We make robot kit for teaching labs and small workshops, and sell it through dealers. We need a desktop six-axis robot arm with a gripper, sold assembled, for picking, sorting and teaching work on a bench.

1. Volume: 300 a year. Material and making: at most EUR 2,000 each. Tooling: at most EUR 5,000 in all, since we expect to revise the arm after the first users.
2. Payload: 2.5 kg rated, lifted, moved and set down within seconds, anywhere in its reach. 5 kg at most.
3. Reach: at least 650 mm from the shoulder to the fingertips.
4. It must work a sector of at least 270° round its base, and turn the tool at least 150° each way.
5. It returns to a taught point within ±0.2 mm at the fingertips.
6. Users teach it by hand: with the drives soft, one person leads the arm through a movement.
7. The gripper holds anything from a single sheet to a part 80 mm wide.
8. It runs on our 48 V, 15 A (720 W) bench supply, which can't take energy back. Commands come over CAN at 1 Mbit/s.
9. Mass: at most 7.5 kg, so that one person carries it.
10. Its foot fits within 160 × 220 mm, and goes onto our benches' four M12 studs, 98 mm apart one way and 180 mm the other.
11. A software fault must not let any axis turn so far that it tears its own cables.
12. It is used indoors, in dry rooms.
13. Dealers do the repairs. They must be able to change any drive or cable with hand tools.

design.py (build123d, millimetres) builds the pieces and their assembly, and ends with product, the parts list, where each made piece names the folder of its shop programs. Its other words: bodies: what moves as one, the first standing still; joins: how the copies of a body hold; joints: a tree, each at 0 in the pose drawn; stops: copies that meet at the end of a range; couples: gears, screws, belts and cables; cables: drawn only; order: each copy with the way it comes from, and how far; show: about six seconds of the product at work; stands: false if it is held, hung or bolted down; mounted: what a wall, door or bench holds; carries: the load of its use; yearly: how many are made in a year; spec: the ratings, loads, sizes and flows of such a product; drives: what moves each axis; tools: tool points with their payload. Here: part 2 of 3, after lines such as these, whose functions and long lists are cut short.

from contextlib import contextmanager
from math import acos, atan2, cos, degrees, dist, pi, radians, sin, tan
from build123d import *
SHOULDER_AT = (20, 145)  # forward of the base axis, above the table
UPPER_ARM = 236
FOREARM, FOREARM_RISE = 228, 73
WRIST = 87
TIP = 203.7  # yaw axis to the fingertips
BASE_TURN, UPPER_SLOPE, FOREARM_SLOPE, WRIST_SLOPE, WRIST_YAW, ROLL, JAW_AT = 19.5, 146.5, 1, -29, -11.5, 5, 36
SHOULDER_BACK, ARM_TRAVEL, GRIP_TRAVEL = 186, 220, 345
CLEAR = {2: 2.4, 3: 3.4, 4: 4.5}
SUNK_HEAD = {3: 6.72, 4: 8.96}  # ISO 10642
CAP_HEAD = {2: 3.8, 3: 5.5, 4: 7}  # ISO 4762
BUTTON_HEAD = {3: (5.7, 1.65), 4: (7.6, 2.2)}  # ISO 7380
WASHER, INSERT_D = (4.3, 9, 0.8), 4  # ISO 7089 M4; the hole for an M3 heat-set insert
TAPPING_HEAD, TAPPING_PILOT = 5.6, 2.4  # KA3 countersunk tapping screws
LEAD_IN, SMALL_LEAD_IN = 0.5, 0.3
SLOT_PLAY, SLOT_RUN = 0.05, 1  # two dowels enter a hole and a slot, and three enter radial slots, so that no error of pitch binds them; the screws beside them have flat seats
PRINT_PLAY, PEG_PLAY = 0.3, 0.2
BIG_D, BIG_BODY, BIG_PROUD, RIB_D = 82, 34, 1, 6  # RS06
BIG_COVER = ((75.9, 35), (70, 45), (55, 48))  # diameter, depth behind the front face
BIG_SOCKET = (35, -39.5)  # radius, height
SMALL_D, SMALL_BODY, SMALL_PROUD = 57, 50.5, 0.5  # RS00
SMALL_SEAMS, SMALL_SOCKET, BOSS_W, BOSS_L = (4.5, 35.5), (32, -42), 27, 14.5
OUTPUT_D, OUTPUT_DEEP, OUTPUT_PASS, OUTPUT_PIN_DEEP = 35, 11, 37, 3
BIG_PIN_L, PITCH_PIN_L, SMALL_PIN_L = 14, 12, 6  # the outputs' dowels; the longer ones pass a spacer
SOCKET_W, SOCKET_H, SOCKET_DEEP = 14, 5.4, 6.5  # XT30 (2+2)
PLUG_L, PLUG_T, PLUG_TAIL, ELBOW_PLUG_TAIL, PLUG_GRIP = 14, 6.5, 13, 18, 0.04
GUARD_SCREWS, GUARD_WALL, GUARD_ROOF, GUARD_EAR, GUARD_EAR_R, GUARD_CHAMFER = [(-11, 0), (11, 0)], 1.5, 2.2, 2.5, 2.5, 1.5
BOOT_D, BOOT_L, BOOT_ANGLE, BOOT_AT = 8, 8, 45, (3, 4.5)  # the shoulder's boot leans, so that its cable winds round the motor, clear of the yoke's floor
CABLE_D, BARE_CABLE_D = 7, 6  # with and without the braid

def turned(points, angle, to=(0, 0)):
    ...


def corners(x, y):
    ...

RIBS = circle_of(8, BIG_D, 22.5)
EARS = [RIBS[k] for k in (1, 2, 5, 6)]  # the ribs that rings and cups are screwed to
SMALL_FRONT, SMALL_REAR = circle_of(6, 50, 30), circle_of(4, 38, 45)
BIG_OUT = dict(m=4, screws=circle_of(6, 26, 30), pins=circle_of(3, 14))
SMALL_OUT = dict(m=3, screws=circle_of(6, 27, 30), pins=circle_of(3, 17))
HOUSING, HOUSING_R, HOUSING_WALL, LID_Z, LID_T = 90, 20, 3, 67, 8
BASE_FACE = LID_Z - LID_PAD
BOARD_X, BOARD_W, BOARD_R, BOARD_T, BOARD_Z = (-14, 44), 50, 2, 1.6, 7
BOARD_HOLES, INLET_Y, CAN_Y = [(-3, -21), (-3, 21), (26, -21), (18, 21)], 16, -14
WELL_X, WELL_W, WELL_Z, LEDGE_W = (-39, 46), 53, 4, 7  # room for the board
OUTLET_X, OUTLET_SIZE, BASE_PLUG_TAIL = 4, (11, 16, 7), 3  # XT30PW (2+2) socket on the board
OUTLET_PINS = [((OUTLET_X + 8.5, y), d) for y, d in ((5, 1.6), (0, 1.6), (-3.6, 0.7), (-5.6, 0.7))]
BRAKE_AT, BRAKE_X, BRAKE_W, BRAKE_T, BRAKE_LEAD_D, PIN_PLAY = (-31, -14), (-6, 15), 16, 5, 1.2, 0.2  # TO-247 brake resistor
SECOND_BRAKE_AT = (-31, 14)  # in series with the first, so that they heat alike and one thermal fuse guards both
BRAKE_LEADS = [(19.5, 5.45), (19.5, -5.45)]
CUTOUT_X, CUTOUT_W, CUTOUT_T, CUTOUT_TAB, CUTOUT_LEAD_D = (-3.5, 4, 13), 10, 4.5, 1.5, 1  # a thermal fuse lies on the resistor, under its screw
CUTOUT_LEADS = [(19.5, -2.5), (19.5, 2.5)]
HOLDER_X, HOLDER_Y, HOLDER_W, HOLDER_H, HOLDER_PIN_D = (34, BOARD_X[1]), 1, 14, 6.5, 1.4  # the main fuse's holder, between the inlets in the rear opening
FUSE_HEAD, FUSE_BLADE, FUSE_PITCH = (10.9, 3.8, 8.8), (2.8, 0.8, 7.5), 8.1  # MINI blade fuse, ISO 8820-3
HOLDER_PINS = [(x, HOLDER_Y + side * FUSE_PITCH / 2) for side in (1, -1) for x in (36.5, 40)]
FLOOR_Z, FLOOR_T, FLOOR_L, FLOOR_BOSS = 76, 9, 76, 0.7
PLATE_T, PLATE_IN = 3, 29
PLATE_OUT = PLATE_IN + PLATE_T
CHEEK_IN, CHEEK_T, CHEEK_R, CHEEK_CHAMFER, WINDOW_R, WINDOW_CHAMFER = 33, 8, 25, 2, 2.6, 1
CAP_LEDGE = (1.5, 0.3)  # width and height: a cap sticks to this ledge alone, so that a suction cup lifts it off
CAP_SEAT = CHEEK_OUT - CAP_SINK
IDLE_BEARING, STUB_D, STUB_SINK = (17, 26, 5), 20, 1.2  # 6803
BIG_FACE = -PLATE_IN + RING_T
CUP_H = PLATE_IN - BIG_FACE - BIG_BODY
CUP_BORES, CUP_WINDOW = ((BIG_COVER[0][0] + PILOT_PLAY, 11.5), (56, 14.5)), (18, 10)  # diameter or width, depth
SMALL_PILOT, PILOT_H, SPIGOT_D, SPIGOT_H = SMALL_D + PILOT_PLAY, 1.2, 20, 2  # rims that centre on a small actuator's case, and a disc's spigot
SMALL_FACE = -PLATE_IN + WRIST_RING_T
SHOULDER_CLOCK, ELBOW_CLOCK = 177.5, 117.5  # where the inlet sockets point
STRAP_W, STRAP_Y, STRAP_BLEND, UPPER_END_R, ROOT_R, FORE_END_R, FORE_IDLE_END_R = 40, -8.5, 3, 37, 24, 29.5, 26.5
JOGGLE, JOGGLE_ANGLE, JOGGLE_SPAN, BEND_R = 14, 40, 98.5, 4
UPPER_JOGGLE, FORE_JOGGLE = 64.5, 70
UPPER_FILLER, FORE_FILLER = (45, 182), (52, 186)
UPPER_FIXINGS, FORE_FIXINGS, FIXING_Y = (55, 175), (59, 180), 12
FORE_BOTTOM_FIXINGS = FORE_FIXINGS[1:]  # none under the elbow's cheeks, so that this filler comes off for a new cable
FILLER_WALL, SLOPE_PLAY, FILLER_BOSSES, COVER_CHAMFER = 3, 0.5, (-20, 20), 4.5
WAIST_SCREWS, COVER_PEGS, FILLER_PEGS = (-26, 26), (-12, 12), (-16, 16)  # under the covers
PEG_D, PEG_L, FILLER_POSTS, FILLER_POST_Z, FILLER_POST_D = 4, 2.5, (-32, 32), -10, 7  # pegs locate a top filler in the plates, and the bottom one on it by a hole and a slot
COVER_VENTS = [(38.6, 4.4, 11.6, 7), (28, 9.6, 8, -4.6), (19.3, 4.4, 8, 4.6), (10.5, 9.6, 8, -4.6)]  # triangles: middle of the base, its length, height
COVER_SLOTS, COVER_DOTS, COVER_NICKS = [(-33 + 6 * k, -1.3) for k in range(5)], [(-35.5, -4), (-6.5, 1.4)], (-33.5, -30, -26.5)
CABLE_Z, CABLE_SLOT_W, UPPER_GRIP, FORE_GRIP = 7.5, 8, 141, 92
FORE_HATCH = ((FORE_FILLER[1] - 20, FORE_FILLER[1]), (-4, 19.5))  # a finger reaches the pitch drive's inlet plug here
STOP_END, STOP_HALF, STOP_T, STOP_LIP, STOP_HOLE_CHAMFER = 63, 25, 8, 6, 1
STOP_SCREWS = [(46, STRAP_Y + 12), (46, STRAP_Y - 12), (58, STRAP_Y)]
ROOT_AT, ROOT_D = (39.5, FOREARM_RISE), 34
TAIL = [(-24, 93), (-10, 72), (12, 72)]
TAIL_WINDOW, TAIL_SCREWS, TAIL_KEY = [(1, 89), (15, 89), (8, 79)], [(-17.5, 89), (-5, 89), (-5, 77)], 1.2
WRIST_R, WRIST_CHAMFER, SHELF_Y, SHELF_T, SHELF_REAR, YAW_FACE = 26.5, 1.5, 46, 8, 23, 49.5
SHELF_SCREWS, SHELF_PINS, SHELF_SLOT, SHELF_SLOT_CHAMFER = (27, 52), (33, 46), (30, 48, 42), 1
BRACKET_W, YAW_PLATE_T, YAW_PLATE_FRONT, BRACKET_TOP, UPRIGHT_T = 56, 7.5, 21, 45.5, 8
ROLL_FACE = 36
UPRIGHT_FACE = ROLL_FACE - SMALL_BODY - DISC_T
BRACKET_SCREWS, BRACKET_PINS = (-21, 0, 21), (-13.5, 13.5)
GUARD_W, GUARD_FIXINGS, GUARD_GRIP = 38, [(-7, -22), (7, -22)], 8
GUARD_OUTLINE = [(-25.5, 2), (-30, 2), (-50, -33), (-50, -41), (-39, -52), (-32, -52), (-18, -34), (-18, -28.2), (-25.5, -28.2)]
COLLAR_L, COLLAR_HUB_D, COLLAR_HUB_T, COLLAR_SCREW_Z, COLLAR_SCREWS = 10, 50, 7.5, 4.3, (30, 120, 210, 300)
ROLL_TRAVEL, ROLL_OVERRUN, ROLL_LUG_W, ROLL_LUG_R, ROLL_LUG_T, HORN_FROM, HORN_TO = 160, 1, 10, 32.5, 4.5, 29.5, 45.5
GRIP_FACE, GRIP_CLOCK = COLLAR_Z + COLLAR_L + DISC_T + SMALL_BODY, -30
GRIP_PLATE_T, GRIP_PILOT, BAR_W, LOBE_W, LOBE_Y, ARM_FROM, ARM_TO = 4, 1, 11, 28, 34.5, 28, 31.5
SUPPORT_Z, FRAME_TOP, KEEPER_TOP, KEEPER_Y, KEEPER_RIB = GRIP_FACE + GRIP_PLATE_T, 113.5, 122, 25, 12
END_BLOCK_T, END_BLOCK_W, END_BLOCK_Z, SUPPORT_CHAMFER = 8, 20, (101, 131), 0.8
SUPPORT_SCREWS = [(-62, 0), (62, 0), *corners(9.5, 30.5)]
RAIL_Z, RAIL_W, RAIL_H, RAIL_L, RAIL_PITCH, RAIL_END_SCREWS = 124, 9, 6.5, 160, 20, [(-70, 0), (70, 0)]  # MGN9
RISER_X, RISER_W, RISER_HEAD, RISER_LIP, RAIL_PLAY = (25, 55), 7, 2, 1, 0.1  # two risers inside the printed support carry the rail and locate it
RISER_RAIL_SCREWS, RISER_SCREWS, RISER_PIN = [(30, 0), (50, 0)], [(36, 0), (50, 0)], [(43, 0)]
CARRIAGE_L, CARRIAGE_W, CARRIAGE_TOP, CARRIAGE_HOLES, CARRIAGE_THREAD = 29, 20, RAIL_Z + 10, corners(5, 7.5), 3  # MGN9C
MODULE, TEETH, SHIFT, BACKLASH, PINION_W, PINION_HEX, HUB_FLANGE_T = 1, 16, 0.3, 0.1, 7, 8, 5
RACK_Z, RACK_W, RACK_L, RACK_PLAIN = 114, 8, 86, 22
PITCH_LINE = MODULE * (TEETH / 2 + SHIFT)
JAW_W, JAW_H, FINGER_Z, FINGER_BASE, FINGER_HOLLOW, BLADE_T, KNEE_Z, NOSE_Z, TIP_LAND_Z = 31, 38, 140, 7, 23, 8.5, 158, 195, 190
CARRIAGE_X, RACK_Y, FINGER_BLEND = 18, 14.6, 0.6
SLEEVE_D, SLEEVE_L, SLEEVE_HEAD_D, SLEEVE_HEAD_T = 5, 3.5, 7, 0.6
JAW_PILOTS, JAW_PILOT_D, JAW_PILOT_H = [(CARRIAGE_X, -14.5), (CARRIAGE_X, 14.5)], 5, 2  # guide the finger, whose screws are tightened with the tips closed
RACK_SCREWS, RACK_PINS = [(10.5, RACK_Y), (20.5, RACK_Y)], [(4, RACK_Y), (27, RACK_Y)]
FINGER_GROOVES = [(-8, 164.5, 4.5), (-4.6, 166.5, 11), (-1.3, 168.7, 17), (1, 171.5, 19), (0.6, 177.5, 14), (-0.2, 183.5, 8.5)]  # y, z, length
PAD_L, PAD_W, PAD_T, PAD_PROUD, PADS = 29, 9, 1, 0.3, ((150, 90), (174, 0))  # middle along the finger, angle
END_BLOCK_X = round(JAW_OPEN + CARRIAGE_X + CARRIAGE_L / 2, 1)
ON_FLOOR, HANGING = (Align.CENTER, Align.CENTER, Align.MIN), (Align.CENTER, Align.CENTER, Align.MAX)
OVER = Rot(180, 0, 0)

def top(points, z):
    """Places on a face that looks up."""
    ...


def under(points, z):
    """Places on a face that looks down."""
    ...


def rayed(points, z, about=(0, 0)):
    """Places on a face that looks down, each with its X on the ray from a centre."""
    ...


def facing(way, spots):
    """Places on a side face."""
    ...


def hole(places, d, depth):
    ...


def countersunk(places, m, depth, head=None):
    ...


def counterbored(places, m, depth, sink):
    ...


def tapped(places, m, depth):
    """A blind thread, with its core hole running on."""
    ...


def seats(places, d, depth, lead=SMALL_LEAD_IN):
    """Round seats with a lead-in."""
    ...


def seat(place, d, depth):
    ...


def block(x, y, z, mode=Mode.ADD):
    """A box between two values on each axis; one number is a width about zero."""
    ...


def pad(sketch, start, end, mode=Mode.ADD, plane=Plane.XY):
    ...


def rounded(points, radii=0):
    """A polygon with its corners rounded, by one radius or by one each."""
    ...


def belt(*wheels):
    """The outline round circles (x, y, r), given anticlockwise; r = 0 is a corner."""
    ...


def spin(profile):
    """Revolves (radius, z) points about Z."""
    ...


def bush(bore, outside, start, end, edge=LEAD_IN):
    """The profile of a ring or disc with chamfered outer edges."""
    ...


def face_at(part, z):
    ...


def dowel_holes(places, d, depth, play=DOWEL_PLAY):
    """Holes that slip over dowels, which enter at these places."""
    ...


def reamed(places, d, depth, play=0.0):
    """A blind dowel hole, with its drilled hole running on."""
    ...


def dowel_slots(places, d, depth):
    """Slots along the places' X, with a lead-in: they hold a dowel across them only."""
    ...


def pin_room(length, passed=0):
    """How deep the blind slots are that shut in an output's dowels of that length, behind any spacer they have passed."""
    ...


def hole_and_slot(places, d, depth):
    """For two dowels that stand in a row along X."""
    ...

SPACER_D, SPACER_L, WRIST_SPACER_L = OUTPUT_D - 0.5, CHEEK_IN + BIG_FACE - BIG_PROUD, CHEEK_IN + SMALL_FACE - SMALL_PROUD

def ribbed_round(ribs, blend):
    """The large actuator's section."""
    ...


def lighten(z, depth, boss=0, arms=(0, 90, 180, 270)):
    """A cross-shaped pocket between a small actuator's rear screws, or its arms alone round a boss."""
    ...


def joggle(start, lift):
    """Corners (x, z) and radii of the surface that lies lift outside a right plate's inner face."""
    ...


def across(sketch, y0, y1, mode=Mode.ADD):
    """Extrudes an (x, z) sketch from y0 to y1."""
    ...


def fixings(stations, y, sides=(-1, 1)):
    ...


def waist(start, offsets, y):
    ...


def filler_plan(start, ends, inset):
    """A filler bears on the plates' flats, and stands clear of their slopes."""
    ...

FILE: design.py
def pegs(places):
    with Locations(*places):
        Cone((PEG_D - PEG_PLAY) / 2, (PEG_D - PEG_PLAY) / 2 - LEAD_IN, LEAD_IN, align=HANGING)
        with Locations((0, 0, -LEAD_IN)):
            Cylinder((PEG_D - PEG_PLAY) / 2, PEG_L - LEAD_IN, align=HANGING)


def oblong(x, z, width):
    """A short slot's outline along a link."""
    with BuildSketch() as outline:
        with Locations((x, z)):
            SlotCenterToCenter(SLOT_RUN, width)
    return outline.sketch


def filler(start, ends, stations, grip, side, slots=(), root=None, screwed=None):
    """Half of a link's core, a trough for the cable; it lies on that side of y = 0. The half with the slots takes the screws' heads, and the other has the pegs."""
    half = STRAP_W / 2
    span = lambda a, b: sorted((side * a, side * b))
    bosses = [(x, 0, 0) for x, _ in waist(start, FILLER_BOSSES, 0)]
    posts = [(x, 0, FILLER_POST_Z) for x, _ in waist(start, FILLER_POSTS, 0)]
    with BuildPart() as piece:
        across(filler_plan(start, ends, 0), *span(0, half))
        across(filler_plan(start, (ends[0] + FILLER_WALL, ends[1] - FILLER_WALL), FILLER_WALL), *span(0, half - FILLER_WALL), Mode.SUBTRACT)
        for x, end in zip(stations, ends):  # solid corners for the plates' screws
            for z in (-1, 1):
                block((end, x + 4 * (1 if end < x else -1)), (side * 7.5, side * half), (z * 19.5, z * (PLATE_IN - 1)))
            block((end - 2 * FILLER_WALL, end + 2 * FILLER_WALL), (0, side * (half - FILLER_WALL if slots else 9.5)), 39, Mode.SUBTRACT)
        for z in (-1, 1):
            hole(facing((0, 0, z), [(x, side * FIXING_Y, z * PLATE_IN) for x in screwed or stations]), TAPPING_PILOT, 10.5)
        block((grip - 2, grip + 2), (0, side * half), (0, PLATE_IN - JOGGLE - 1))  # the halves close on the cable here
        hole(facing((1, 0, 0), [(grip + 2, 0, CABLE_Z)]), CABLE_D - 0.6, 4)
        for x, _ in waist(start, WAIST_SCREWS, 0):  # the waists are screwed down too, so that the link is one beam
            for z in (-1, 1):
                block((x - 3.5, x + 3.5), (side * 8, side * half), (z * 5, z * (PLATE_IN - JOGGLE - 1)))
                hole(facing((0, 0, z), [(x, side * FIXING_Y, z * (PLATE_IN - JOGGLE))]), TAPPING_PILOT, 10.5)
        with Locations(*facing((0, side, 0), bosses + posts)):
            Cylinder(FILLER_POST_D / 2, half, align=ON_FLOOR)
        outside = facing((0, side, 0), [(x, side * half, 0) for x, _, _ in bosses])
        if slots:
            for along, over in slots:
                block(along, (0, side * half), over, Mode.SUBTRACT)
            counterbored(outside, 3, half, 3)
            near, far = facing((0, -side, 0), posts)
            hole([near], PEG_D, PEG_L + 0.5)
            across(oblong(far.position.X, FILLER_POST_Z, FILLER_POST_D), *span(0, half))
            across(oblong(far.position.X, FILLER_POST_Z, PEG_D), *span(0, PEG_L + 0.5), Mode.SUBTRACT)  # takes up the prints' shrinkage
        else:
            hole(outside, TAPPING_PILOT, half)
            pegs(facing((0, -side, 0), [(x, -side * PEG_L, z) for x, _, z in posts]))
            for z in (-1, 1):
                pegs(facing((0, 0, z), [(x, y, z * (PLATE_IN - JOGGLE + PEG_L)) for x, y in waist(start, FILLER_PEGS, side * FIXING_Y)]))
        if root:
            hole([Pos(root, 0, PLATE_IN)], ROOT_D + 1, 2 * PLATE_IN)
    return piece.part


def make_upper_top_filler():
    return filler(UPPER_JOGGLE, UPPER_FILLER, UPPER_FIXINGS, UPPER_GRIP, -1)


def make_upper_bottom_filler():
    return filler(UPPER_JOGGLE, UPPER_FILLER, UPPER_FIXINGS, UPPER_GRIP, 1, slots=[((UPPER_FILLER[1] - 18, UPPER_FILLER[1]), (-19.5, 2))])


def make_forearm_top_filler():
    return filler(FORE_JOGGLE, FORE_FILLER, FORE_FIXINGS, FORE_GRIP, 1, root=ROOT_AT[0])


def make_forearm_bottom_filler():
    cable_slot = ((FORE_FILLER[0], FORE_FILLER[0] + 24), (CABLE_Z - CABLE_SLOT_W / 2, CABLE_Z + CABLE_SLOT_W / 2))
    return filler(FORE_JOGGLE, FORE_FILLER, FORE_FIXINGS, FORE_GRIP, -1, slots=[cable_slot, FORE_HATCH], root=ROOT_AT[0], screwed=FORE_BOTTOM_FIXINGS)


def side_cover(width, left, slotted=False):
    """Fills a plate's joggle, flush with its ends."""
    points, radii = joggle(-JOGGLE_SPAN / 2, PLATE_T)
    half, low = width / 2, PLATE_OUT - JOGGLE
    with BuildPart() as cover:
        across(rounded([(points[0][0] + SLOPE_PLAY, PLATE_OUT), (points[1][0] + SLOPE_PLAY, low), (points[2][0] - SLOPE_PLAY, low), (points[3][0] - SLOPE_PLAY, PLATE_OUT)],
                       [0, radii[1], radii[2], 0]), -half, half)
        section = [(-half, low), (half, low), (half, PLATE_OUT - COVER_CHAMFER), (half - COVER_CHAMFER, PLATE_OUT), (COVER_CHAMFER - half, PLATE_OUT), (-half, PLATE_OUT - COVER_CHAMFER)]
        pad(rounded(section), points[0][0] + 1.5, points[3][0] - 1.5, Mode.INTERSECT, Plane.YZ)
        with BuildSketch(Plane.XY.offset(low)):  # hollow behind its face
            RectangleRounded(2 * points[2][0] - 6, width - 2 * COVER_CHAMFER, 2)
            with Locations(*[(x, 0) for x in COVER_PEGS]):
                Circle(2.5, mode=Mode.SUBTRACT)
        extrude(amount=JOGGLE - 2, mode=Mode.SUBTRACT)
        with Locations(*top([(x, 0) for x in COVER_PEGS], low)):
            Cylinder(CLEAR[3] / 2 - PRINT_PLAY, PLATE_T - 1, align=HANGING)
        for x, y, base, high in COVER_VENTS:
            pad(rounded([(x - base / 2, y), (x + base / 2, y), (x, y + high)], 0.4), PLATE_OUT - 1, PLATE_OUT, Mode.SUBTRACT)
        if slotted:
            with BuildSketch(Plane.XY.offset(PLATE_OUT)):
                with Locations(*COVER_SLOTS):
                    SlotCenterToCenter(9, 2.4, rotation=-48)
                with Locations(*COVER_DOTS):
                    Circle(1.3)
            extrude(amount=-0.6, mode=Mode.SUBTRACT)
            with BuildSketch(Plane((0, COVER_CHAMFER / 2 - half, PLATE_OUT - COVER_CHAMFER / 2), x_dir=(1, 0, 0), z_dir=(0, -1, 1))):
                with Locations(*[(x, 0) for x in COVER_NICKS]):
                    SlotOverall(5, 1.2, rotation=-48)
            extrude(amount=-0.4, mode=Mode.SUBTRACT)
        if left:
            mirror(about=Plane.XZ, mode=Mode.REPLACE)
    return cover.part


def make_upper_arm_cover():
    return side_cover(STRAP_W, left=True, slotted=True)


def make_upper_arm_right_cover():
    return side_cover(STRAP_W, left=False, slotted=True)


def make_forearm_cover():
    return side_cover(STRAP_W + 3, left=True)


def make_forearm_right_cover():
    return side_cover(STRAP_W + 3, left=False)


def cheek_edge(side, slope):
    """The way that a shoulder cheek's front (1) or rear (-1) edge faces, as the upper arm sees it at that slope."""
    foot = (side * FLOOR_L / 2, FLOOR_Z + FLOOR_T)
    return atan2(foot[1] - SHOULDER_AT[1], foot[0] - SHOULDER_AT[0]) + side * acos(CHEEK_R / dist(foot, SHOULDER_AT)) - radians(slope)


def stop_block(driven):
    """Its two flanks lie flat on the cheek's edges at the ends of the shoulder's travel."""
    y0, y1 = STRAP_Y - STOP_HALF, STRAP_Y + STOP_HALF
    rear, front = cheek_edge(-1, SHOULDER_BACK), cheek_edge(1, SHOULDER_BACK - ARM_TRAVEL)
    flank = lambda way, y: ((CHEEK_R - y * sin(way)) / cos(way), y)
    nose = flank(front, CHEEK_R * (cos(rear) - cos(front)) / sin(front - rear))
    with BuildPart() as stop:
        pad(rounded([(STOP_END, y0), (STOP_END, y1), flank(rear, y1), nose, flank(front, y0)], [0, 0, 0, 8, 0]), -STOP_LIP, STOP_T)
        block((0, 2 * STOP_END), (STRAP_Y - STRAP_W / 2 - 0.2, STRAP_Y + STRAP_W / 2 + 0.2), (-STOP_LIP, 0), Mode.SUBTRACT)
        block((0, 2 * STOP_END), (STRAP_Y, y1 + 1), (-STOP_LIP, 0.5 - PLATE_T), Mode.SUBTRACT)  # lets the bottom filler come off
        seats(top(STOP_SCREWS, STOP_T), 3, STOP_T, STOP_HOLE_CHAMFER)
        countersunk(top(fixings(UPPER_FIXINGS[:1], STRAP_Y), STOP_T), 3, STOP_T, TAPPING_HEAD)
        if driven:
            mirror(about=Plane.XY, mode=Mode.REPLACE)
    return stop.part


def make_left_stop_block():
    return stop_block(True)


def make_right_stop_block():
    return stop_block(False)


def make_tail_brace():
    """Ties the forearm's tails together, and arches over the elbow's cable."""
    (x0, high), (x1, low), (x2, _) = TAIL
    with BuildPart() as brace:
        pad(rounded([(x0 + 2.5, high), (x0 + 2.5, high - 3), (x1 + 0.5, low + 0.5), (x2 + 2, low + 0.5), (x2 + 2, high)]), -PLATE_IN, PLATE_IN)
        with BuildSketch() as key:  # enters the plates' windows
            add(rounded(TAIL_WINDOW, 1.5))
            offset(amount=-PEG_PLAY)
        extrude(key.sketch, amount=PLATE_IN + TAIL_KEY, both=True)
        block((x0, x2), (low, high - 3), 2 * PLATE_IN - 24, Mode.SUBTRACT)
        hole(top(TAIL_SCREWS, PLATE_IN) + under(TAIL_SCREWS, -PLATE_IN), TAPPING_PILOT, 10.5)
    return brace.part


# ================================================================ wrist
SHELF_LOW, SHELF_HIGH = YAW_FACE - SHELF_Y, YAW_FACE - SHELF_Y - SHELF_T  # in the yaw actuator's axes, whose z points down
YAW_PLATE_Z = YAW_FACE - BRACKET_TOP


def make_wrist_shelf():
    rear, middle = SHELF_REAR - WRIST, (SHELF_LOW + SHELF_HIGH) / 2
    with BuildPart() as shelf:
        pad(belt((rear, CHEEK_IN, 0), (rear, -CHEEK_IN, 0), (0, 0, CHEEK_IN)), SHELF_HIGH, SHELF_LOW)
        with BuildSketch(Plane.XY.offset(SHELF_HIGH)):
            with Locations(((SHELF_SLOT[0] + SHELF_SLOT[1]) / 2 - WRIST, 0)):
                RectangleRounded(SHELF_SLOT[1] - SHELF_SLOT[0], SHELF_SLOT[2], 7)
        extrude(amount=SHELF_T, mode=Mode.SUBTRACT)
        chamfer(face_at(shelf, SHELF_HIGH).inner_wires()[0].edges(), SHELF_SLOT_CHAMFER)
        seat(Pos(0, 0, SHELF_HIGH) * OVER, SMALL_D + 0.2, -SHELF_HIGH)
        hole([Pos(0, 0, SHELF_LOW)], OUTPUT_PASS, SHELF_T)
        countersunk(top(SMALL_FRONT, SHELF_LOW), 3, SHELF_LOW)
        for side in (-1, 1):
            tapped(facing((0, side, 0), [(x - WRIST, side * CHEEK_IN, middle) for x in SHELF_SCREWS]), 3, 7)
            reamed(facing((0, side, 0), [(x - WRIST, side * CHEEK_IN, middle) for x in SHELF_PINS]), 3, 4)
    return shelf.part


def make_yaw_plate():
    low, middle = YAW_PLATE_Z + YAW_PLATE_T, YAW_PLATE_Z + YAW_PLATE_T / 2
    gap = radians(180 - ROLL_TRAVEL - ROLL_OVERRUN)
    flank = lambda up: (up * sin(gap) - ROLL_LUG_W / 2) / cos(gap)  # the lug lies flat on the horn's flanks
    with BuildPart() as plate:
        pad(rounded([(UPRIGHT_FACE, -BRACKET_W / 2), (YAW_PLATE_FRONT, -BRACKET_W / 2), (YAW_PLATE_FRONT, BRACKET_W / 2), (UPRIGHT_FACE, BRACKET_W / 2)], [0, 1.5, 1.5, 0]), YAW_PLATE_Z, low)
        spin([(0, SMALL_PROUD), (17 - LEAD_IN, SMALL_PROUD), (17, SMALL_PROUD + LEAD_IN), (17, YAW_PLATE_Z), (0, YAW_PLATE_Z)])  # reaches the output through the shelf
        horn = [(side * flank(up), YAW_FACE - up) for side, up in ((-1, HORN_FROM), (1, HORN_FROM), (1, BRACKET_TOP), (-1, BRACKET_TOP))]
        pad(rounded(horn), YAW_PLATE_FRONT - 2, HORN_TO, plane=Plane.YZ)
        counterbored(top(SMALL_OUT["screws"], low), 3, low, 3.3)
        dowel_slots(rayed(SMALL_OUT["pins"], SMALL_PROUD), 3, pin_room(SMALL_PIN_L))
        tapped(facing((-1, 0, 0), [(UPRIGHT_FACE, y, middle) for y in BRACKET_SCREWS]), 4, 9)
        reamed(facing((-1, 0, 0), [(UPRIGHT_FACE, y, middle) for y in BRACKET_PINS]), 3, 4)
    return plate.part

def make_roll_upright():
    w, y = BRACKET_W / 2, BRACKET_TOP - YAW_PLATE_T / 2
    with BuildPart() as upright:
        pad(rounded([(-w, -w), (w, -w), (w, BRACKET_TOP), (-w, BRACKET_TOP)], [5, 5, 0, 0]), -UPRIGHT_T, 0)
        lighten(2.5 - UPRIGHT_T, UPRIGHT_T, boss=13, arms=(0, 90, 180))
        seat(Pos(), SPIGOT_D, UPRIGHT_T - 2.5)
        countersunk(under(SMALL_REAR, -UPRIGHT_T), 3, UPRIGHT_T)
        hole(under([(x, y) for x in BRACKET_SCREWS], -UPRIGHT_T), CLEAR[4], UPRIGHT_T)
        hole_and_slot(top([(x, y) for x in BRACKET_PINS], 0), 3, 4.5)
        hole(top(GUARD_FIXINGS, 0), 3, UPRIGHT_T)
    return upright.part


def make_wrist_guard():
    back = UPRIGHT_FACE - UPRIGHT_T
    (x0, y0), (x1, y1) = GUARD_OUTLINE[3:5]
    end = Plane(((x0 + x1) / 2, (y0 + y1) / 2, 0), x_dir=(0, 0, 1), z_dir=(y1 - y0, x0 - x1, 0))
    with BuildPart() as guard:
        pad(rounded(GUARD_OUTLINE, [0, 1.5, 4, 3, 3, 3, 0, 0, 0]), -GUARD_W / 2, GUARD_W / 2)
        chamfer([edge for edge in guard.edges().filter_by(Plane.XY) if edge.center().X < back - 0.1 or edge.center().Y < -BRACKET_W / 2 - 1], 0.8)
        with BuildSketch(end):
            RectangleRounded(GUARD_W - 12, 9, 1)
        extrude(amount=-0.8, mode=Mode.SUBTRACT)
        counterbored(facing((-1, 0, 0), [(back - 30, y, z) for z, y in GUARD_FIXINGS]), 3, 30, 30 - GUARD_GRIP)
    return guard.part


COLLAR_HUB = bush(0, COLLAR_HUB_D - 0.04, 0, COLLAR_HUB_T)
COLLAR = [(COLLAR_HUB_D / 2 + LEAD_IN, 0), (SMALL_D / 2, 0), (SMALL_D / 2, COLLAR_L - 0.3), (SMALL_D / 2 - 0.3, COLLAR_L), (SPIGOT_D / 2, COLLAR_L), (SPIGOT_D / 2, COLLAR_HUB_T),
          (COLLAR_HUB_D / 2, COLLAR_HUB_T), (COLLAR_HUB_D / 2, LEAD_IN)]


def radial(radius):
    return [Rot(0, 0, angle) * Pos(radius, 0, COLLAR_SCREW_Z) * Rot(0, 90, 0) for angle in COLLAR_SCREWS]


def make_collar_hub():
    with BuildPart() as hub:
        spin(COLLAR_HUB)
        counterbored(top(SMALL_OUT["screws"], COLLAR_HUB_T), 3, COLLAR_HUB_T, 3.3)
        dowel_slots(rayed(SMALL_OUT["pins"], 0), 3, pin_room(SMALL_PIN_L))
        tapped(radial(COLLAR_HUB_D / 2), 3, 5.5)
    return hub.part


def make_roll_collar():
    with BuildPart() as collar:
        spin(COLLAR)
        block(ROLL_LUG_W, (-ROLL_LUG_R, 1.5 - SMALL_D / 2), (COLLAR_L - ROLL_LUG_T, COLLAR_L))  # the lug, opposite the horn at mid-travel
        countersunk(under(turned(SMALL_REAR, GRIP_CLOCK), COLLAR_HUB_T), 3, COLLAR_L - COLLAR_HUB_T)
        countersunk(radial(SMALL_D / 2), 3, 5)
    return collar.part


def make_plug_guard():
    """Hood over an angled plug; z = 0 is the socket's face, y runs toward the actuator's output."""
    w, back, front, high = SOCKET_W / 2 + PRINT_PLAY, -SOCKET_H / 2 - 2 * PRINT_PLAY, PLUG_TAIL + 0.5, PLUG_T + PRINT_PLAY
    with BuildPart() as guard:
        block(2 * (w + GUARD_WALL), (back - GUARD_WALL, front), (0, high + GUARD_ROOF))
        chamfer(guard.edges().filter_by(Axis.Y).group_by(Axis.Z)[-1] + guard.edges().filter_by(Axis.Z).group_by(Axis.Y)[0], GUARD_CHAMFER)
        pad(rounded([(x, back - GUARD_WALL if y < 0 else y) for x, y in corners(BOSS_W / 2 + PRINT_PLAY, 3.5)], GUARD_EAR_R), 0, GUARD_EAR)
        block(2 * w, (back, front), (0, high), Mode.SUBTRACT)
        hole(top(GUARD_SCREWS, GUARD_EAR), CLEAR[2], GUARD_EAR)
    return guard.part


# ================================================================ gripper
def gripper_outline(reach):
    quarter = [(reach, BAR_W / 2), (ARM_TO, BAR_W / 2), (LOBE_W / 2, ARM_FROM), (LOBE_W / 2, LOBE_Y)]
    half = quarter + [(-x, y) for x, y in quarter[::-1]]
    return rounded(half + turned(half, 180), [0, 4, 4, 2, 2, 4, 4, 0] * 2)


def both_ends(points):
    return points + turned(points, 180)


def make_gripper_plate():
    with BuildPart() as plate:
        pad(gripper_outline(END_BLOCK_X - 0.3), -GRIP_PILOT, GRIP_PLATE_T)
        seats(under([(0, 0)], -GRIP_PILOT), SMALL_PILOT, GRIP_PILOT)
        hole([Pos(0, 0, GRIP_PLATE_T)], OUTPUT_PASS, GRIP_PLATE_T)
        countersunk(top(turned(SMALL_FRONT, GRIP_CLOCK), GRIP_PLATE_T), 3, GRIP_PLATE_T)
        countersunk(under(SUPPORT_SCREWS, -GRIP_PILOT), 3, 2 * GRIP_PLATE_T, TAPPING_HEAD)
        countersunk(under(both_ends(RISER_SCREWS), -GRIP_PILOT), 3, 2 * GRIP_PLATE_T)
        dowel_holes(top(both_ends(RISER_PIN), GRIP_PLATE_T), 3, 2 * GRIP_PLATE_T)
    return plate.part


def make_rail_riser():
    with BuildPart() as riser:
        block(RISER_X, RISER_W, (SUPPORT_Z, RAIL_Z))
        block(RISER_X, BAR_W, (RAIL_Z - RISER_HEAD, RAIL_Z + RISER_LIP))
        block(RISER_X, RAIL_W + RAIL_PLAY, (RAIL_Z, RAIL_Z + RISER_LIP), Mode.SUBTRACT)  # for the MGN9 rail
        chamfer([edge for edge in riser.edges().filter_by(Axis.X).group_by(Axis.Z)[-1] if abs(edge.center().Y) < BAR_W / 2 - 0.1], SMALL_LEAD_IN)
        tapped(top(RISER_RAIL_SCREWS, RAIL_Z), 3, 6)
        tapped(under(RISER_SCREWS, SUPPORT_Z), 3, 8)
        reamed(under(RISER_PIN, SUPPORT_Z), 3, 4)
    return riser.part


def make_rail_support():
    with BuildPart() as support:
        pad(gripper_outline(END_BLOCK_X), SUPPORT_Z, FRAME_TOP)
        for side in (-1, 1):
            near, far = side * (RISER_X[0] - PEG_PLAY), side * (RISER_X[1] + PEG_PLAY)
            block((side * OUTPUT_PASS / 2, far), BAR_W, (FRAME_TOP, RAIL_Z - RISER_HEAD - PEG_PLAY))
            block((far, side * END_BLOCK_X), BAR_W, (FRAME_TOP, RAIL_Z))
            block((near, far), RISER_W + 2 * PEG_PLAY, (SUPPORT_Z, RAIL_Z), Mode.SUBTRACT)
            pad(rounded(turned(corners(LOBE_W / 2, (LOBE_Y - KEEPER_Y) / 2), 0, (0, side * (KEEPER_Y + LOBE_Y) / 2)), 2), FRAME_TOP, KEEPER_TOP)
            block(KEEPER_RIB, (side * (JAW_H / 2 + 0.4), side * KEEPER_Y), (FRAME_TOP, KEEPER_TOP))
            pad(rounded([(y * END_BLOCK_W / 2, END_BLOCK_Z[z > 0]) for y, z in corners(1, 1)], 2), side * END_BLOCK_X, side * (END_BLOCK_X + END_BLOCK_T), plane=Plane.YZ)
        blocks = support.faces().filter_by(Plane.YZ).sort_by(Axis.X)
        chamfer(blocks[0].edges() + blocks[-1].edges(), SUPPORT_CHAMFER)
        chamfer([edge for edge in support.edges().filter_by_position(Axis.Z, KEEPER_TOP - 0.01, KEEPER_TOP + 0.01) if abs(edge.center().Y) > BAR_W], SUPPORT_CHAMFER)
        hole([Pos(0, 0, RAIL_Z)], OUTPUT_PASS, RAIL_Z - SUPPORT_Z)
        hole(under(SUPPORT_SCREWS, SUPPORT_Z), TAPPING_PILOT, 8)
        hole(top(RAIL_END_SCREWS, RAIL_Z), INSERT_D, 7)  # heat-set inserts
    return support.part


HUB_Z = GRIP_FACE + SMALL_PROUD
HUB_NECK, HUB_L, HUB_NECK_D = FRAME_TOP - HUB_Z, FRAME_TOP - HUB_Z + PINION_W - 0.2, 12
PINION_HUB = [(0, 0), (SPACER_D / 2 - LEAD_IN, 0), (SPACER_D / 2, LEAD_IN), (SPACER_D / 2, HUB_FLANGE_T), (HUB_NECK_D / 2, HUB_FLANGE_T), (HUB_NECK_D / 2, HUB_L), (0, HUB_L)]


def make_pinion_hub():
    with BuildPart() as hub:
        spin(PINION_HUB)
        with BuildSketch(Plane.XY.offset(HUB_NECK)):
            Circle(HUB_NECK_D)
            RegularPolygon(PINION_HEX / 2 - 0.05, 6, major_radius=False, mode=Mode.SUBTRACT)
        extrude(amount=PINION_W, mode=Mode.SUBTRACT)
        hole(top(SMALL_OUT["screws"], HUB_FLANGE_T), CLEAR[3], HUB_FLANGE_T)
        dowel_slots(rayed(SMALL_OUT["pins"], 0), 3, pin_room(SMALL_PIN_L))
        tapped([Pos(0, 0, HUB_L)], 4, 9)
    return hub.part


PRESSURE = radians(20)
PINION_TIP, PINION_ROOT = PITCH_LINE + MODULE, PITCH_LINE - 1.25 * MODULE


def make_pinion():
    base = MODULE * TEETH / 2 * cos(PRESSURE)
    involute = lambda angle: tan(angle) - angle
    half = lambda r: (pi / 2 + 2 * SHIFT * tan(PRESSURE) - BACKLASH / MODULE) / TEETH + involute(PRESSURE) - involute(acos(min(base / r, 1)))
    radii = [base + (PINION_TIP - base) * k / 4 for k in range(5)]
    with BuildPart() as pinion:
        with BuildSketch():
            with BuildLine():
                for k in range(TEETH):
                    at = lambda r, angle: (r * cos(2 * pi * k / TEETH + angle), r * sin(2 * pi * k / TEETH + angle))
                    for side in (-1, 1):
                        Line(at(PINION_ROOT, side * (half(base) + 0.015)), at(base, side * half(base)))
                        Spline(*[at(r, side * half(r)) for r in radii])
                    ThreePointArc(at(PINION_TIP, -half(PINION_TIP)), at(PINION_TIP, 0), at(PINION_TIP, half(PINION_TIP)))
                    ThreePointArc(at(PINION_ROOT, half(base) + 0.015), at(PINION_ROOT, pi / TEETH), at(PINION_ROOT, 2 * pi / TEETH - half(base) - 0.015))
            make_face()
            RegularPolygon(PINION_HEX / 2, 6, major_radius=False, mode=Mode.SUBTRACT)
        extrude(amount=PINION_W)
    return pinion.part


# A jaw's pieces share one origin: x = 0 is the finger's inner face.
RACK_STEP = pi * MODULE
RACK_GAPS = [JAW_W - RACK_L + (k + 0.75) * RACK_STEP for k in range(int((RACK_L - RACK_PLAIN) / RACK_STEP))]


def make_rack_blank():
    with BuildPart() as bar:
        block((JAW_W - RACK_L, JAW_W), (PITCH_LINE - MODULE, JAW_H / 2), (RACK_Z, RACK_Z + RACK_W))
        counterbored(under(RACK_SCREWS, RACK_Z), 3, RACK_W, 3.3)
        hole_and_slot(top(RACK_PINS, RACK_Z + RACK_W), 3, 4.5)
    return bar.part


def make_rack():
    tip, root = PITCH_LINE - MODULE, PITCH_LINE + 1.25 * MODULE
    gap = lambda y: RACK_STEP / 4 + BACKLASH / 2 + (PITCH_LINE - y) * tan(PRESSURE)
    with BuildPart() as rack:
        add(make_rack_blank())
        with BuildSketch(Plane.XY.offset(RACK_Z)):
            with Locations(*[(x, 0) for x in RACK_GAPS]):
                Polygon((-gap(tip), tip), (gap(tip), tip), (gap(root), root), (-gap(root), root), align=None)
        extrude(amount=RACK_W, mode=Mode.SUBTRACT)
    return rack.part


JAW_SCREWS, SLEEVE_TOP = turned(CARRIAGE_HOLES, 0, (CARRIAGE_X, 0)), FINGER_Z + SLEEVE_L


def make_jaw_bracket():
    rear = RACK_Z + RACK_W
    with BuildPart() as bracket:
        block((0, JAW_W), JAW_H, (rear, FINGER_Z))
        block((0, JAW_W), CARRIAGE_W + 0.1, (rear, CARRIAGE_TOP), Mode.SUBTRACT)
        block((0, JAW_W), (-JAW_H, 0), (rear, RAIL_Z + 1.5), Mode.SUBTRACT)  # lets the other rack pass
        with Locations(*top(JAW_PILOTS, FINGER_Z)):
            Cylinder(JAW_PILOT_D / 2, JAW_PILOT_H, align=ON_FLOOR)
        hole(top(JAW_SCREWS, FINGER_Z), CLEAR[3], FINGER_Z - CARRIAGE_TOP)
        tapped(under(RACK_SCREWS, rear), 3, 7)
        reamed(under(RACK_PINS, rear), 3, 4)
    return bracket.part


def pad_place(z, angle):
    """On the finger's inner face, looking toward the other finger."""
    return Pos(PAD_T - PAD_PROUD, 0, z) * Rot(0, -90, 0) * Rot(0, 0, angle)


def make_finger():
    half, shoulder = JAW_H / 2, FINGER_Z + FINGER_BASE
    side = [(-half, FINGER_Z), (half, FINGER_Z), (half, shoulder), (0.8, TIP), (-0.8, TIP), (-half, shoulder)]
    plan = [(0, FINGER_Z), (JAW_W, FINGER_Z), (JAW_W, shoulder), (BLADE_T, KNEE_Z + 4), (BLADE_T, NOSE_Z), (1.5, TIP), (-PAD_PROUD, TIP),
            (-PAD_PROUD, TIP_LAND_Z), (0, TIP_LAND_Z - 1)]  # the tip stands level with the pads, and pinches a sheet
    with BuildPart() as finger:
        pad(rounded(side, [0, 0, 6, 0, 0, 6]), -PAD_PROUD, JAW_W, plane=Plane.YZ)
        across(rounded(plan, [0, 0, 1.5, 10, 5, 0, 0, 0, 0]), -half, half, Mode.INTERSECT)
        fillet([edge for edge in finger.edges() if min(edge.center().X, abs(edge.center().Y)) > 1.6 and edge.center().Z > shoulder + 1], FINGER_BLEND)  # the back's two edges
        pad(rounded([(BLADE_T - 0.3, -FINGER_HOLLOW / 2), (2 * JAW_W, -FINGER_HOLLOW / 2), (2 * JAW_W, FINGER_HOLLOW / 2), (BLADE_T - 0.3, FINGER_HOLLOW / 2)], 3), shoulder - 0.4, TIP, Mode.SUBTRACT)
        hole(top(JAW_SCREWS, shoulder), SLEEVE_HEAD_D + 2 * PEG_PLAY, shoulder - SLEEVE_TOP + SLEEVE_HEAD_T)
        hole(top(JAW_SCREWS, shoulder), SLEEVE_D, FINGER_BASE)
        seats(under(JAW_PILOTS, FINGER_Z), JAW_PILOT_D + 2 * PEG_PLAY, JAW_PILOT_H + 0.5, LEAD_IN)
        with BuildSketch(Plane.YZ.offset(BLADE_T)):  # grooves in the blade's back
            for y, z, length in FINGER_GROOVES:
                with Locations((y, z)):
                    SlotOverall(length, 1.8, rotation=135)
        extrude(amount=-0.7, mode=Mode.SUBTRACT)
        for spot in PADS:
            pad(pad_outline(0.2), 0, PAD_T, Mode.SUBTRACT, Plane(pad_place(*spot)))
    return finger.part


def pad_outline(play=0.0):
    with BuildSketch() as outline:
        RectangleRounded(PAD_L + play, PAD_W + play, 3.5)
    return outline.sketch


def make_finger_pad():
    with BuildPart() as grip:
        pad(pad_outline(), 0, PAD_T)
    return grip.part


def make_splitter_board():
    with BuildPart() as board:
        pad(rounded([(BOARD_X[0], -BOARD_W / 2), (BOARD_X[1], -BOARD_W / 2), (BOARD_X[1], BOARD_W / 2), (BOARD_X[0], BOARD_W / 2)], BOARD_R), 0, BOARD_T)
        hole(top(BOARD_HOLES, BOARD_T), 3.2, BOARD_T)
        hole(top(turned(BRAKE_LEADS, 0, BRAKE_AT) + turned(BRAKE_LEADS, 0, SECOND_BRAKE_AT), BOARD_T), BRAKE_LEAD_D + PIN_PLAY, BOARD_T)
        hole(top(turned(CUTOUT_LEADS, 0, BRAKE_AT), BOARD_T), CUTOUT_LEAD_D + PIN_PLAY, BOARD_T)
        hole(top(HOLDER_PINS, BOARD_T), HOLDER_PIN_D + PIN_PLAY, BOARD_T)
        for at, d in OUTLET_PINS:
            hole(top([at], BOARD_T), d + PIN_PLAY, BOARD_T)
    return board.part


# ================================================================ bought parts
def sockets(radius, z):
    """The two sockets' mouths: z points out, y toward the output."""
    return [Rot(0, 0, angle) * Plane((radius, 0, z), x_dir=(0, 1, 0), z_dir=(1, 0, 0)).location for angle in (0, 180)]


def socket_pockets(radius, z):
    with Locations(*sockets(radius, z)):
        Box(SOCKET_W, SOCKET_H, SOCKET_DEEP, align=HANGING, mode=Mode.SUBTRACT)


def make_large_actuator_case():
    with BuildPart() as case:
        pad(ribbed_round(RIBS, 0.5), -BIG_BODY, 0)
        for d, depth in BIG_COVER:
            Cylinder(d / 2, depth, align=HANGING)
        block(2 * BIG_SOCKET[0], SOCKET_W + 3, (-BIG_COVER[1][1], -BIG_BODY))
        socket_pockets(*BIG_SOCKET)
        hole([Pos()], OUTPUT_D + 0.2, OUTPUT_DEEP)
        hole(top(RIBS, 0) + under(RIBS, -BIG_BODY), 3, 9)
    return case.part


def make_small_actuator_case():
    r = SMALL_D / 2
    with BuildPart() as case:
        spin([(0, 0), (r - 0.4, 0), (r, -0.4), *[p for z in SMALL_SEAMS for p in ((r, 0.3 - z), (r - 0.3, -z), (r, -0.3 - z))], (r, -SMALL_BODY), (0, -SMALL_BODY)])
        with Locations(*[Rot(0, 0, angle) * Pos(r, 0, -1.7 - SMALL_SEAMS[1]) for angle in (35, 65, 115, 145, 215, 245, 295, 325)],
                       *[Rot(0, 0, angle) * Pos(r, 0, 2.2 - SMALL_SEAMS[0]) for angle in range(0, 360, 60)]):
            Box(2.6, 4.5, 2.6, mode=Mode.SUBTRACT)
        block(2 * SMALL_SOCKET[0], BOSS_W, (-SMALL_BODY, BOSS_L - SMALL_BODY))
        socket_pockets(*SMALL_SOCKET)
        hole([mouth * Pos(x, y) for mouth in sockets(*SMALL_SOCKET) for x, y in GUARD_SCREWS], 2, 5)
        hole([Pos()], OUTPUT_D + 0.2, OUTPUT_DEEP)
        hole(top(SMALL_FRONT, 0) + under(SMALL_REAR, -SMALL_BODY), 3, 6)
    return case.part


def actuator_output(proud, out):
    with BuildPart() as flange:
        spin(bush(0, OUTPUT_D, -OUTPUT_DEEP, proud, 0.3))
        hole(top(out["screws"], proud), out["m"], 9)
        hole(top(out["pins"], proud), out["m"], OUTPUT_PIN_DEEP)
    return flange.part


def make_large_actuator_output():
    return actuator_output(BIG_PROUD, BIG_OUT)


def make_small_actuator_output():
    return actuator_output(SMALL_PROUD, SMALL_OUT)


def plug(out, tail=None, boot=None):
    """XT30 (2+2) plug; z = 0 is the socket's mouth. With a tail its cable leaves along y, and with a boot at that boot's end."""
    with BuildPart() as piece:
        Box(SOCKET_W, SOCKET_H + PLUG_GRIP, SOCKET_DEEP, align=HANGING)
        block(SOCKET_W, SOCKET_H + 0.6, (0, out))
        if tail:
            block(SOCKET_W, (0, tail), (max(out - CABLE_D, 0), out))
        if boot:
            end, d, length = boot
            with Locations(end):
                Cylinder(d / 2, length, align=HANGING)
    return piece.part


SHOULDER_BOOT = Pos(BOOT_AT[0], 0, BOOT_AT[1]) * Rot(0, -BOOT_ANGLE, 0) * Pos(0, 0, BOOT_L)
BASE_BOOT = Pos(SOCKET_W / 2 + BASE_PLUG_TAIL, 0, PLUG_T / 2) * Rot(0, 90, 0)
BOARD_OUTLET = Plane((OUTLET_X, 0, BOARD_T + OUTLET_SIZE[2] / 2), x_dir=(0, 1, 0), z_dir=(-1, 0, 0)).location


def make_board_socket():
    long, wide, high = OUTLET_SIZE
    with BuildPart() as socket:
        block((OUTLET_X, OUTLET_X + long), wide, (BOARD_T, BOARD_T + high))
        with Locations(BOARD_OUTLET):
            Box(SOCKET_W, SOCKET_H, SOCKET_DEEP, align=HANGING, mode=Mode.SUBTRACT)
        for at, d in OUTLET_PINS:
            with Locations((*at, BOARD_T)):
                Cylinder(d / 2, BOARD_T + 1, align=HANGING)
    return socket.part


def make_brake_resistor():
    with BuildPart() as resistor:
        block(BRAKE_X, BRAKE_W, (0, BRAKE_T))
        hole([Pos(0, 0, BRAKE_T)], CLEAR[3], BRAKE_T)
        for x, y in BRAKE_LEADS:
            block((0, x + BRAKE_LEAD_D / 2), (y - BRAKE_LEAD_D / 2, y + BRAKE_LEAD_D / 2), (1.6, 2.2))
        with Locations(*top(BRAKE_LEADS, 2.2)):
            Cylinder(BRAKE_LEAD_D / 2 - 0.01, BOARD_Z + BOARD_T - WELL_Z - 1.2, align=ON_FLOOR)
    return resistor.part


def make_thermal_fuse():
    """z = 0 is the resistor's top."""
    with BuildPart() as fuse:
        block(CUTOUT_X[:2], CUTOUT_W, (0, CUTOUT_TAB))
        block(CUTOUT_X[1:], CUTOUT_W, (0, CUTOUT_T))
        hole([Pos(0, 0, CUTOUT_TAB)], CLEAR[3], CUTOUT_TAB)
        for x, y in CUTOUT_LEADS:
            block((CUTOUT_X[2], x + CUTOUT_LEAD_D / 2), (y - CUTOUT_LEAD_D / 2, y + CUTOUT_LEAD_D / 2), (2, 2.6))
        with Locations(*top(CUTOUT_LEADS, 2)):
            Cylinder(CUTOUT_LEAD_D / 2 - 0.01, WELL_Z + BRAKE_T + 3 - BOARD_Z, align=HANGING)
    return fuse.part


FUSE_MOUTH = Plane((HOLDER_X[1], HOLDER_Y, BOARD_T + HOLDER_H / 2), x_dir=(0, 1, 0), z_dir=(1, 0, 0)).location
FUSE_BLADES = [Pos(side * FUSE_PITCH / 2, 0) for side in (-1, 1)]


def make_fuse_holder():
    wide, thick, long = FUSE_BLADE
    with BuildPart() as holder:
        block(HOLDER_X, (HOLDER_Y - HOLDER_W / 2, HOLDER_Y + HOLDER_W / 2), (BOARD_T, BOARD_T + HOLDER_H))
        with Locations(*[FUSE_MOUTH * blade for blade in FUSE_BLADES]):
            Box(wide, thick - PLUG_GRIP, long + 0.5, align=HANGING, mode=Mode.SUBTRACT)
        with Locations(*top(HOLDER_PINS, BOARD_T)):
            Cylinder(HOLDER_PIN_D / 2, BOARD_T + 1, align=HANGING)
    return holder.part


def make_blade_fuse():
    with BuildPart() as fuse:
        Box(*FUSE_HEAD, align=ON_FLOOR)
        with Locations(*FUSE_BLADES):
            Box(*FUSE_BLADE, align=HANGING)
    return fuse.part


def make_finger_sleeve():
    bore, neck = CLEAR[3] / 2, SLEEVE_L - SLEEVE_HEAD_T
    with BuildPart() as sleeve:
        spin([(bore, 0), (SLEEVE_D / 2, 0), (SLEEVE_D / 2, neck), (SLEEVE_HEAD_D / 2, neck), (SLEEVE_HEAD_D / 2, SLEEVE_L), (bore, SLEEVE_L)])
    return sleeve.part


def bearing_ring(size, outer):
    bore, outside, width = size
    land = (outside - bore) / 2 * 0.32
    with BuildPart() as ring:
        spin(bush(bore + 2 * land + 0.1, outside, 0, width, 0.3) if outer else bush(bore, bore + 2 * land, 0, width, 0.05))
    return ring.part


def washer(bore, outside, start, end):
    with BuildPart() as ring:
        spin([(bore / 2, start), (outside / 2, start), (outside / 2, end), (bore / 2, end)])
    return ring.part


def make_rail():
    with BuildPart() as rail:
        block(RAIL_L, RAIL_W, (0, RAIL_H))
        for side in (-1, 1):
            block(RAIL_L, (side * (RAIL_W / 2 - 0.7), side * RAIL_W), (3.8, 5.2), Mode.SUBTRACT)
        counterbored(top([((k + 0.5) * RAIL_PITCH, 0) for k in range(-4, 4)], RAIL_H), 3, RAIL_H, 3.5)
    return rail.part


def make_carriage():
    high = CARRIAGE_TOP - RAIL_Z
    with BuildPart() as carriage:
        block(CARRIAGE_L, CARRIAGE_W, (2, high))
        block(CARRIAGE_L, RAIL_W + 0.06, (0, RAIL_H + 0.03), Mode.SUBTRACT)
        for side in (-1, 1):
            block(CARRIAGE_L, (side * (RAIL_W / 2 - 0.6), side * RAIL_W / 1.5), (3.83, 5.17))
            seal_screws = facing((side, 0, 0), [(side * CARRIAGE_L / 2, y, 7) for y in (-6.5, 6.5)])
            hole(seal_screws, 3, 0.8)
            with Locations(*[place * Pos(0, 0, -0.1) for place in seal_screws]):
                Cylinder(1.2, 0.7, align=HANGING)
            hole(seal_screws + facing((side, 0, 0), [(side * CARRIAGE_L / 2, 0, 8.2)]), 1, 0.7)  # the screws' recesses and the oil hole
        hole(top(CARRIAGE_HOLES, high), 3, CARRIAGE_THREAD)
    return carriage.part


def drive_socket(m, z, depth, cross=False):
    with BuildSketch(Plane.XY.offset(z), mode=Mode.PRIVATE) as recess:
        if cross:
            Rectangle(m, 0.7)
            Rectangle(0.7, m)
        else:
            RegularPolygon(m / 2, 6, major_radius=False)
    extrude(recess.sketch, amount=-depth, mode=Mode.SUBTRACT)


def shank(d, length, tip):
    return [(0, -length), (d / 2 - min(tip, d * 0.4), -length), (d / 2, tip - length)]


def cap_screw(m, length):
    r = CAP_HEAD[m] / 2
    with BuildPart() as screw:
        spin([*shank(m, length, 0.12 * m), (m / 2, 0), (r, 0), (r, 0.9 * m), (r - 0.1 * m, m), (0, m)])
        drive_socket({2: 1.5, 3: 2.5, 4: 3}[m], m, 0.55 * m)
    return screw.part


def sunk_screw(m, length, tapping=False):
    r = (TAPPING_HEAD if tapping else SUNK_HEAD[m]) / 2
    with BuildPart() as screw:
        spin([*shank(m, length, 2 if tapping else 0.1 * m), (m / 2, m / 2 - r), (r, 0), (0, 0)])
        drive_socket(3 if tapping else m / 2 + 0.5, 0, 0.4 * m, tapping)
    return screw.part


def pan_screw(d, length, head, high, tapping=False):
    with BuildPart() as screw:
        spin([*shank(d, length, 2.3 if tapping else 0.12 * d), (d / 2, 0), (head / 2, 0), (head / 2, 0.3 * high), (head * 0.4, 0.7 * high), (head * 0.25, high), (0, high)])
        drive_socket(2 if d == 3 else 2.5, high, 0.6 * high, tapping)
    return screw.part


def button_screw(m, length):
    return pan_screw(m, length, *BUTTON_HEAD[m])


def dowel(d, length):
    """A pressed dowel is m6 in H7, drawn size on size"""
    with BuildPart() as pin:
        spin(bush(0, d, 0, length, 0.1 * d))
    return pin.part


BASE = Location()
YOKE = Rot(0, 0, 180 + BASE_TURN) * Rot(90, 0, 0)
UPPER = YOKE * Pos(*SHOULDER_AT) * Rot(0, 0, UPPER_SLOPE)
FORE = UPPER * Pos(UPPER_ARM, 0) * Rot(0, 0, FOREARM_SLOPE - UPPER_SLOPE)
CRADLE = FORE * Pos(FOREARM, FOREARM_RISE) * Rot(0, 0, WRIST_SLOPE - FOREARM_SLOPE)
BRACKET = CRADLE * Pos(WRIST, 0) * Rot(0, WRIST_YAW, 0)
TOOL = BRACKET * Rot(0, 90, 0)
HAND = TOOL * Rot(0, 0, ROLL)
LID, TURNTABLE = Pos(0, 0, LID_Z), Rot(0, 0, 180 + BASE_TURN)
JAWS = {"left jaw": HAND * Pos(JAW_AT, 0), "right jaw": HAND * Rot(0, 0, 180) * Pos(JAW_AT, 0)}
PINION = HAND * Rot(0, 0, -degrees((JAW_AT + RACK_GAPS[0]) % RACK_STEP / (MODULE * TEETH / 2)))

# the actuators' front faces
J1 = Pos(0, 0, BASE_FACE)
J2 = UPPER * Pos(0, 0, BIG_FACE) * Rot(0, 0, SHOULDER_CLOCK) * OVER
J3 = UPPER * Pos(UPPER_ARM, 0, BIG_FACE) * Rot(0, 0, ELBOW_CLOCK) * OVER

J4 = FORE * Pos(FOREARM, FOREARM_RISE, SMALL_FACE) * OVER
J5 = CRADLE * Pos(WRIST, YAW_FACE) * Rot(90, 0, 0)
J6 = TOOL * Pos(0, 0, ROLL_FACE)
J7 = HAND * Pos(0, 0, GRIP_FACE) * Rot(0, 0, GRIP_CLOCK)
YAW_OUTPUT = BRACKET * Pos(0, YAW_FACE) * Rot(90, 0, 0)

PLACES, BODIES, JOINS, STEPS = {}, {"base": []}, [], [[]]


def point(frame, *at):
    return [round(v, 3) for v in (frame * Pos(*at)).position]


def heading(frame, *way):
    return [round(v, 5) for v in ((frame * Pos(*way)).position - frame.position).normalized()]


def copy_of(piece, body, place):
    PLACES.setdefault(piece, []).append(place)
    name = f"{piece}-{len(PLACES[piece])}"
    BODIES.setdefault(body, []).append(name)
    return name


def step(names, frame, way=(0, 0, 1), travel=40):
    STEPS[-1].append({"put": names, "from": heading(frame, *way), "travel": travel})


def put(piece, body, place, way=(0, 0, 1), travel=40):
    """One copy, which comes from way in its own axes."""
    name = copy_of(piece, body, place)
    step([name], place, way, travel)
    return name


def drive_in(piece, body, frame, places, travel=30):
    """Screws or pins that go in side by side along their own axes."""
    names = [copy_of(piece, body, frame * place) for place in places]
    step(names, frame * places[0], travel=travel)
    return names


def join(kind, names, other):
    JOINS.extend([name, other, kind] for name in names)


@contextmanager
def built_aside(name, frame, way=(0, 0, 1), travel=100):
    STEPS.append([])
    yield
    steps = STEPS.pop()
    STEPS[-1].append({"group": name, "steps": steps})
    step(["@" + name], frame, way, travel)


def actuator(size, body, place, output_body, output_place):
    pair = [copy_of(f"{size} actuator case", body, place), copy_of(f"{size} actuator output", output_body, output_place)]
    step(pair, place, (0, 0, -1), 60)
    return pair


def pin_output(body, frame, out, length):
    """Three dowels, greased and pushed into an actuator's output."""
    proud = BIG_PROUD if out is BIG_OUT else SMALL_PROUD
    drive_in(f"Dowel {out['m']}x{length}", body, frame, top(out["pins"], proud - OUTPUT_PIN_DEEP))


def plug_in(piece, body, pair, mouth):
    join("press", [put(piece, body, mouth, travel=10)], pair[0])  # a keyed plug that its sprung contacts hold, pulled by hand


def guard_plugs(body, pair, frame, which=(0, 1), piece="Angled plug"):
    for k in which:
        mouth = frame * sockets(*SMALL_SOCKET)[k]
        plug_in(piece, body, pair, mouth)
        put("Plug guard", body, mouth, travel=10)
        drive_in("Cap screw M2x6", body, mouth, top(GUARD_SCREWS, GUARD_EAR), 8)


def cap(body, frame, side):
    return put("Joint cap", body, frame * Pos(0, 0, side * (CAP_SEAT + CAP_LEDGE[1])) * (OVER if side < 0 else BASE), travel=10)


def idle_side(piece, body, frame, axis, stub_body):
    """The right cheek, with its bearing, closes a joint."""
    with built_aside(piece.lower(), frame, travel=30):
        cheek = put(piece, body, frame * Pos(0, 0, CHEEK_IN))
        place = axis * Pos(0, 0, CHEEK_IN)
        rings = [copy_of("Idle bearing outer ring", body, place), copy_of("Idle bearing inner ring", stub_body, place)]
        step(rings, place, (0, 0, -1), 15)
    join("press", rings[:1], cheek)
    return cheek


def fit_stub(body, axis, floor):
    put("Idle stub", body, axis * Pos(0, 0, PLATE_IN - STUB_SINK), travel=15)
    drive_in("Sunk screw M4x12", body, axis, under([(0, 0)], floor))


def large_joint(name, place, output_body, output_axis):
    """A large actuator with its ring, cup, stub and spacer."""
    axis = place * OVER * Pos(0, 0, -BIG_FACE)
    output = output_axis * Pos(0, 0, BIG_FACE) * OVER
    pair = actuator("Large", "upper arm", place, output_body, output)
    put("Motor ring", "upper arm", axis * Pos(0, 0, -PLATE_IN), (0, 0, -1))
    drive_in("Cap screw M3x12", "upper arm", axis, under(EARS, -PLATE_IN))
    with built_aside(name + " cup", axis, travel=30):
        put("Motor cup", "upper arm", axis * Pos(0, 0, PLATE_IN - CUP_H))
        fit_stub("upper arm", axis, PLATE_IN - CUP_H + CUP_BORES[1][1])
    drive_in("Cap screw M3x25", "upper arm", axis, top(EARS, PLATE_IN))
    pin_output(output_body, output, BIG_OUT, BIG_PIN_L)
    put("Output spacer", output_body, output * Pos(0, 0, BIG_PROUD))
    return pair


def outside(points, z, side):
    """Places on the outer face of the left (-1) or right (1) side."""
    return (under if side < 0 else top)(points, side * z)


def filler_screws(link, side, halves=(-1, 1)):
    """Tapping screws through a plate into the fillers on those sides of the link's middle."""
    body, frame, start, y, stations = LINKS[link]
    if link == "Upper":
        drive_in("Tapping screw KA3x20", body, frame, outside(fixings(UPPER_FIXINGS[:1], y, halves), PLATE_OUT + STOP_T, side))
    drive_in("Tapping screw KA3x12", body, frame, outside([at for half in halves for at in fixings(stations[half], y, [half])], PLATE_OUT, side))
    drive_in("Tapping screw KA3x12", body, frame, outside(fixings([x for x, _ in waist(start, WAIST_SCREWS, y)], y, halves), PLATE_OUT - JOGGLE, side))


def top_filler(link, half):
    """Goes onto the left plate by its pegs; the cable is then laid in it."""
    body, frame, _, y, _ = LINKS[link]
    put(f"{link} top filler", body, frame * Pos(0, y), travel=70)
    filler_screws(link, -1, [half])


def bottom_filler(link, half):
    """Closes on the top filler's pegs, and grips the cable."""
    body, frame, start, y, _ = LINKS[link]
    put(f"{link} bottom filler", body, frame * Pos(0, y), (0, half, 0))
    drive_in("Tapping screw 2.9x25", body, frame, facing((0, half, 0), [(x, y + half * (STRAP_W / 2 - 3), 0) for x, _ in waist(start, FILLER_BOSSES, y)]))
    filler_screws(link, -1, [half])


def fit_cover(link, cover, plate, side):
    body, frame, start, y, _ = LINKS[link]
    join("glue", [put(cover, body, frame * Pos(start + JOGGLE_SPAN / 2, y) * (OVER if side < 0 else BASE))], plate)  # transfer tape, which lets go again
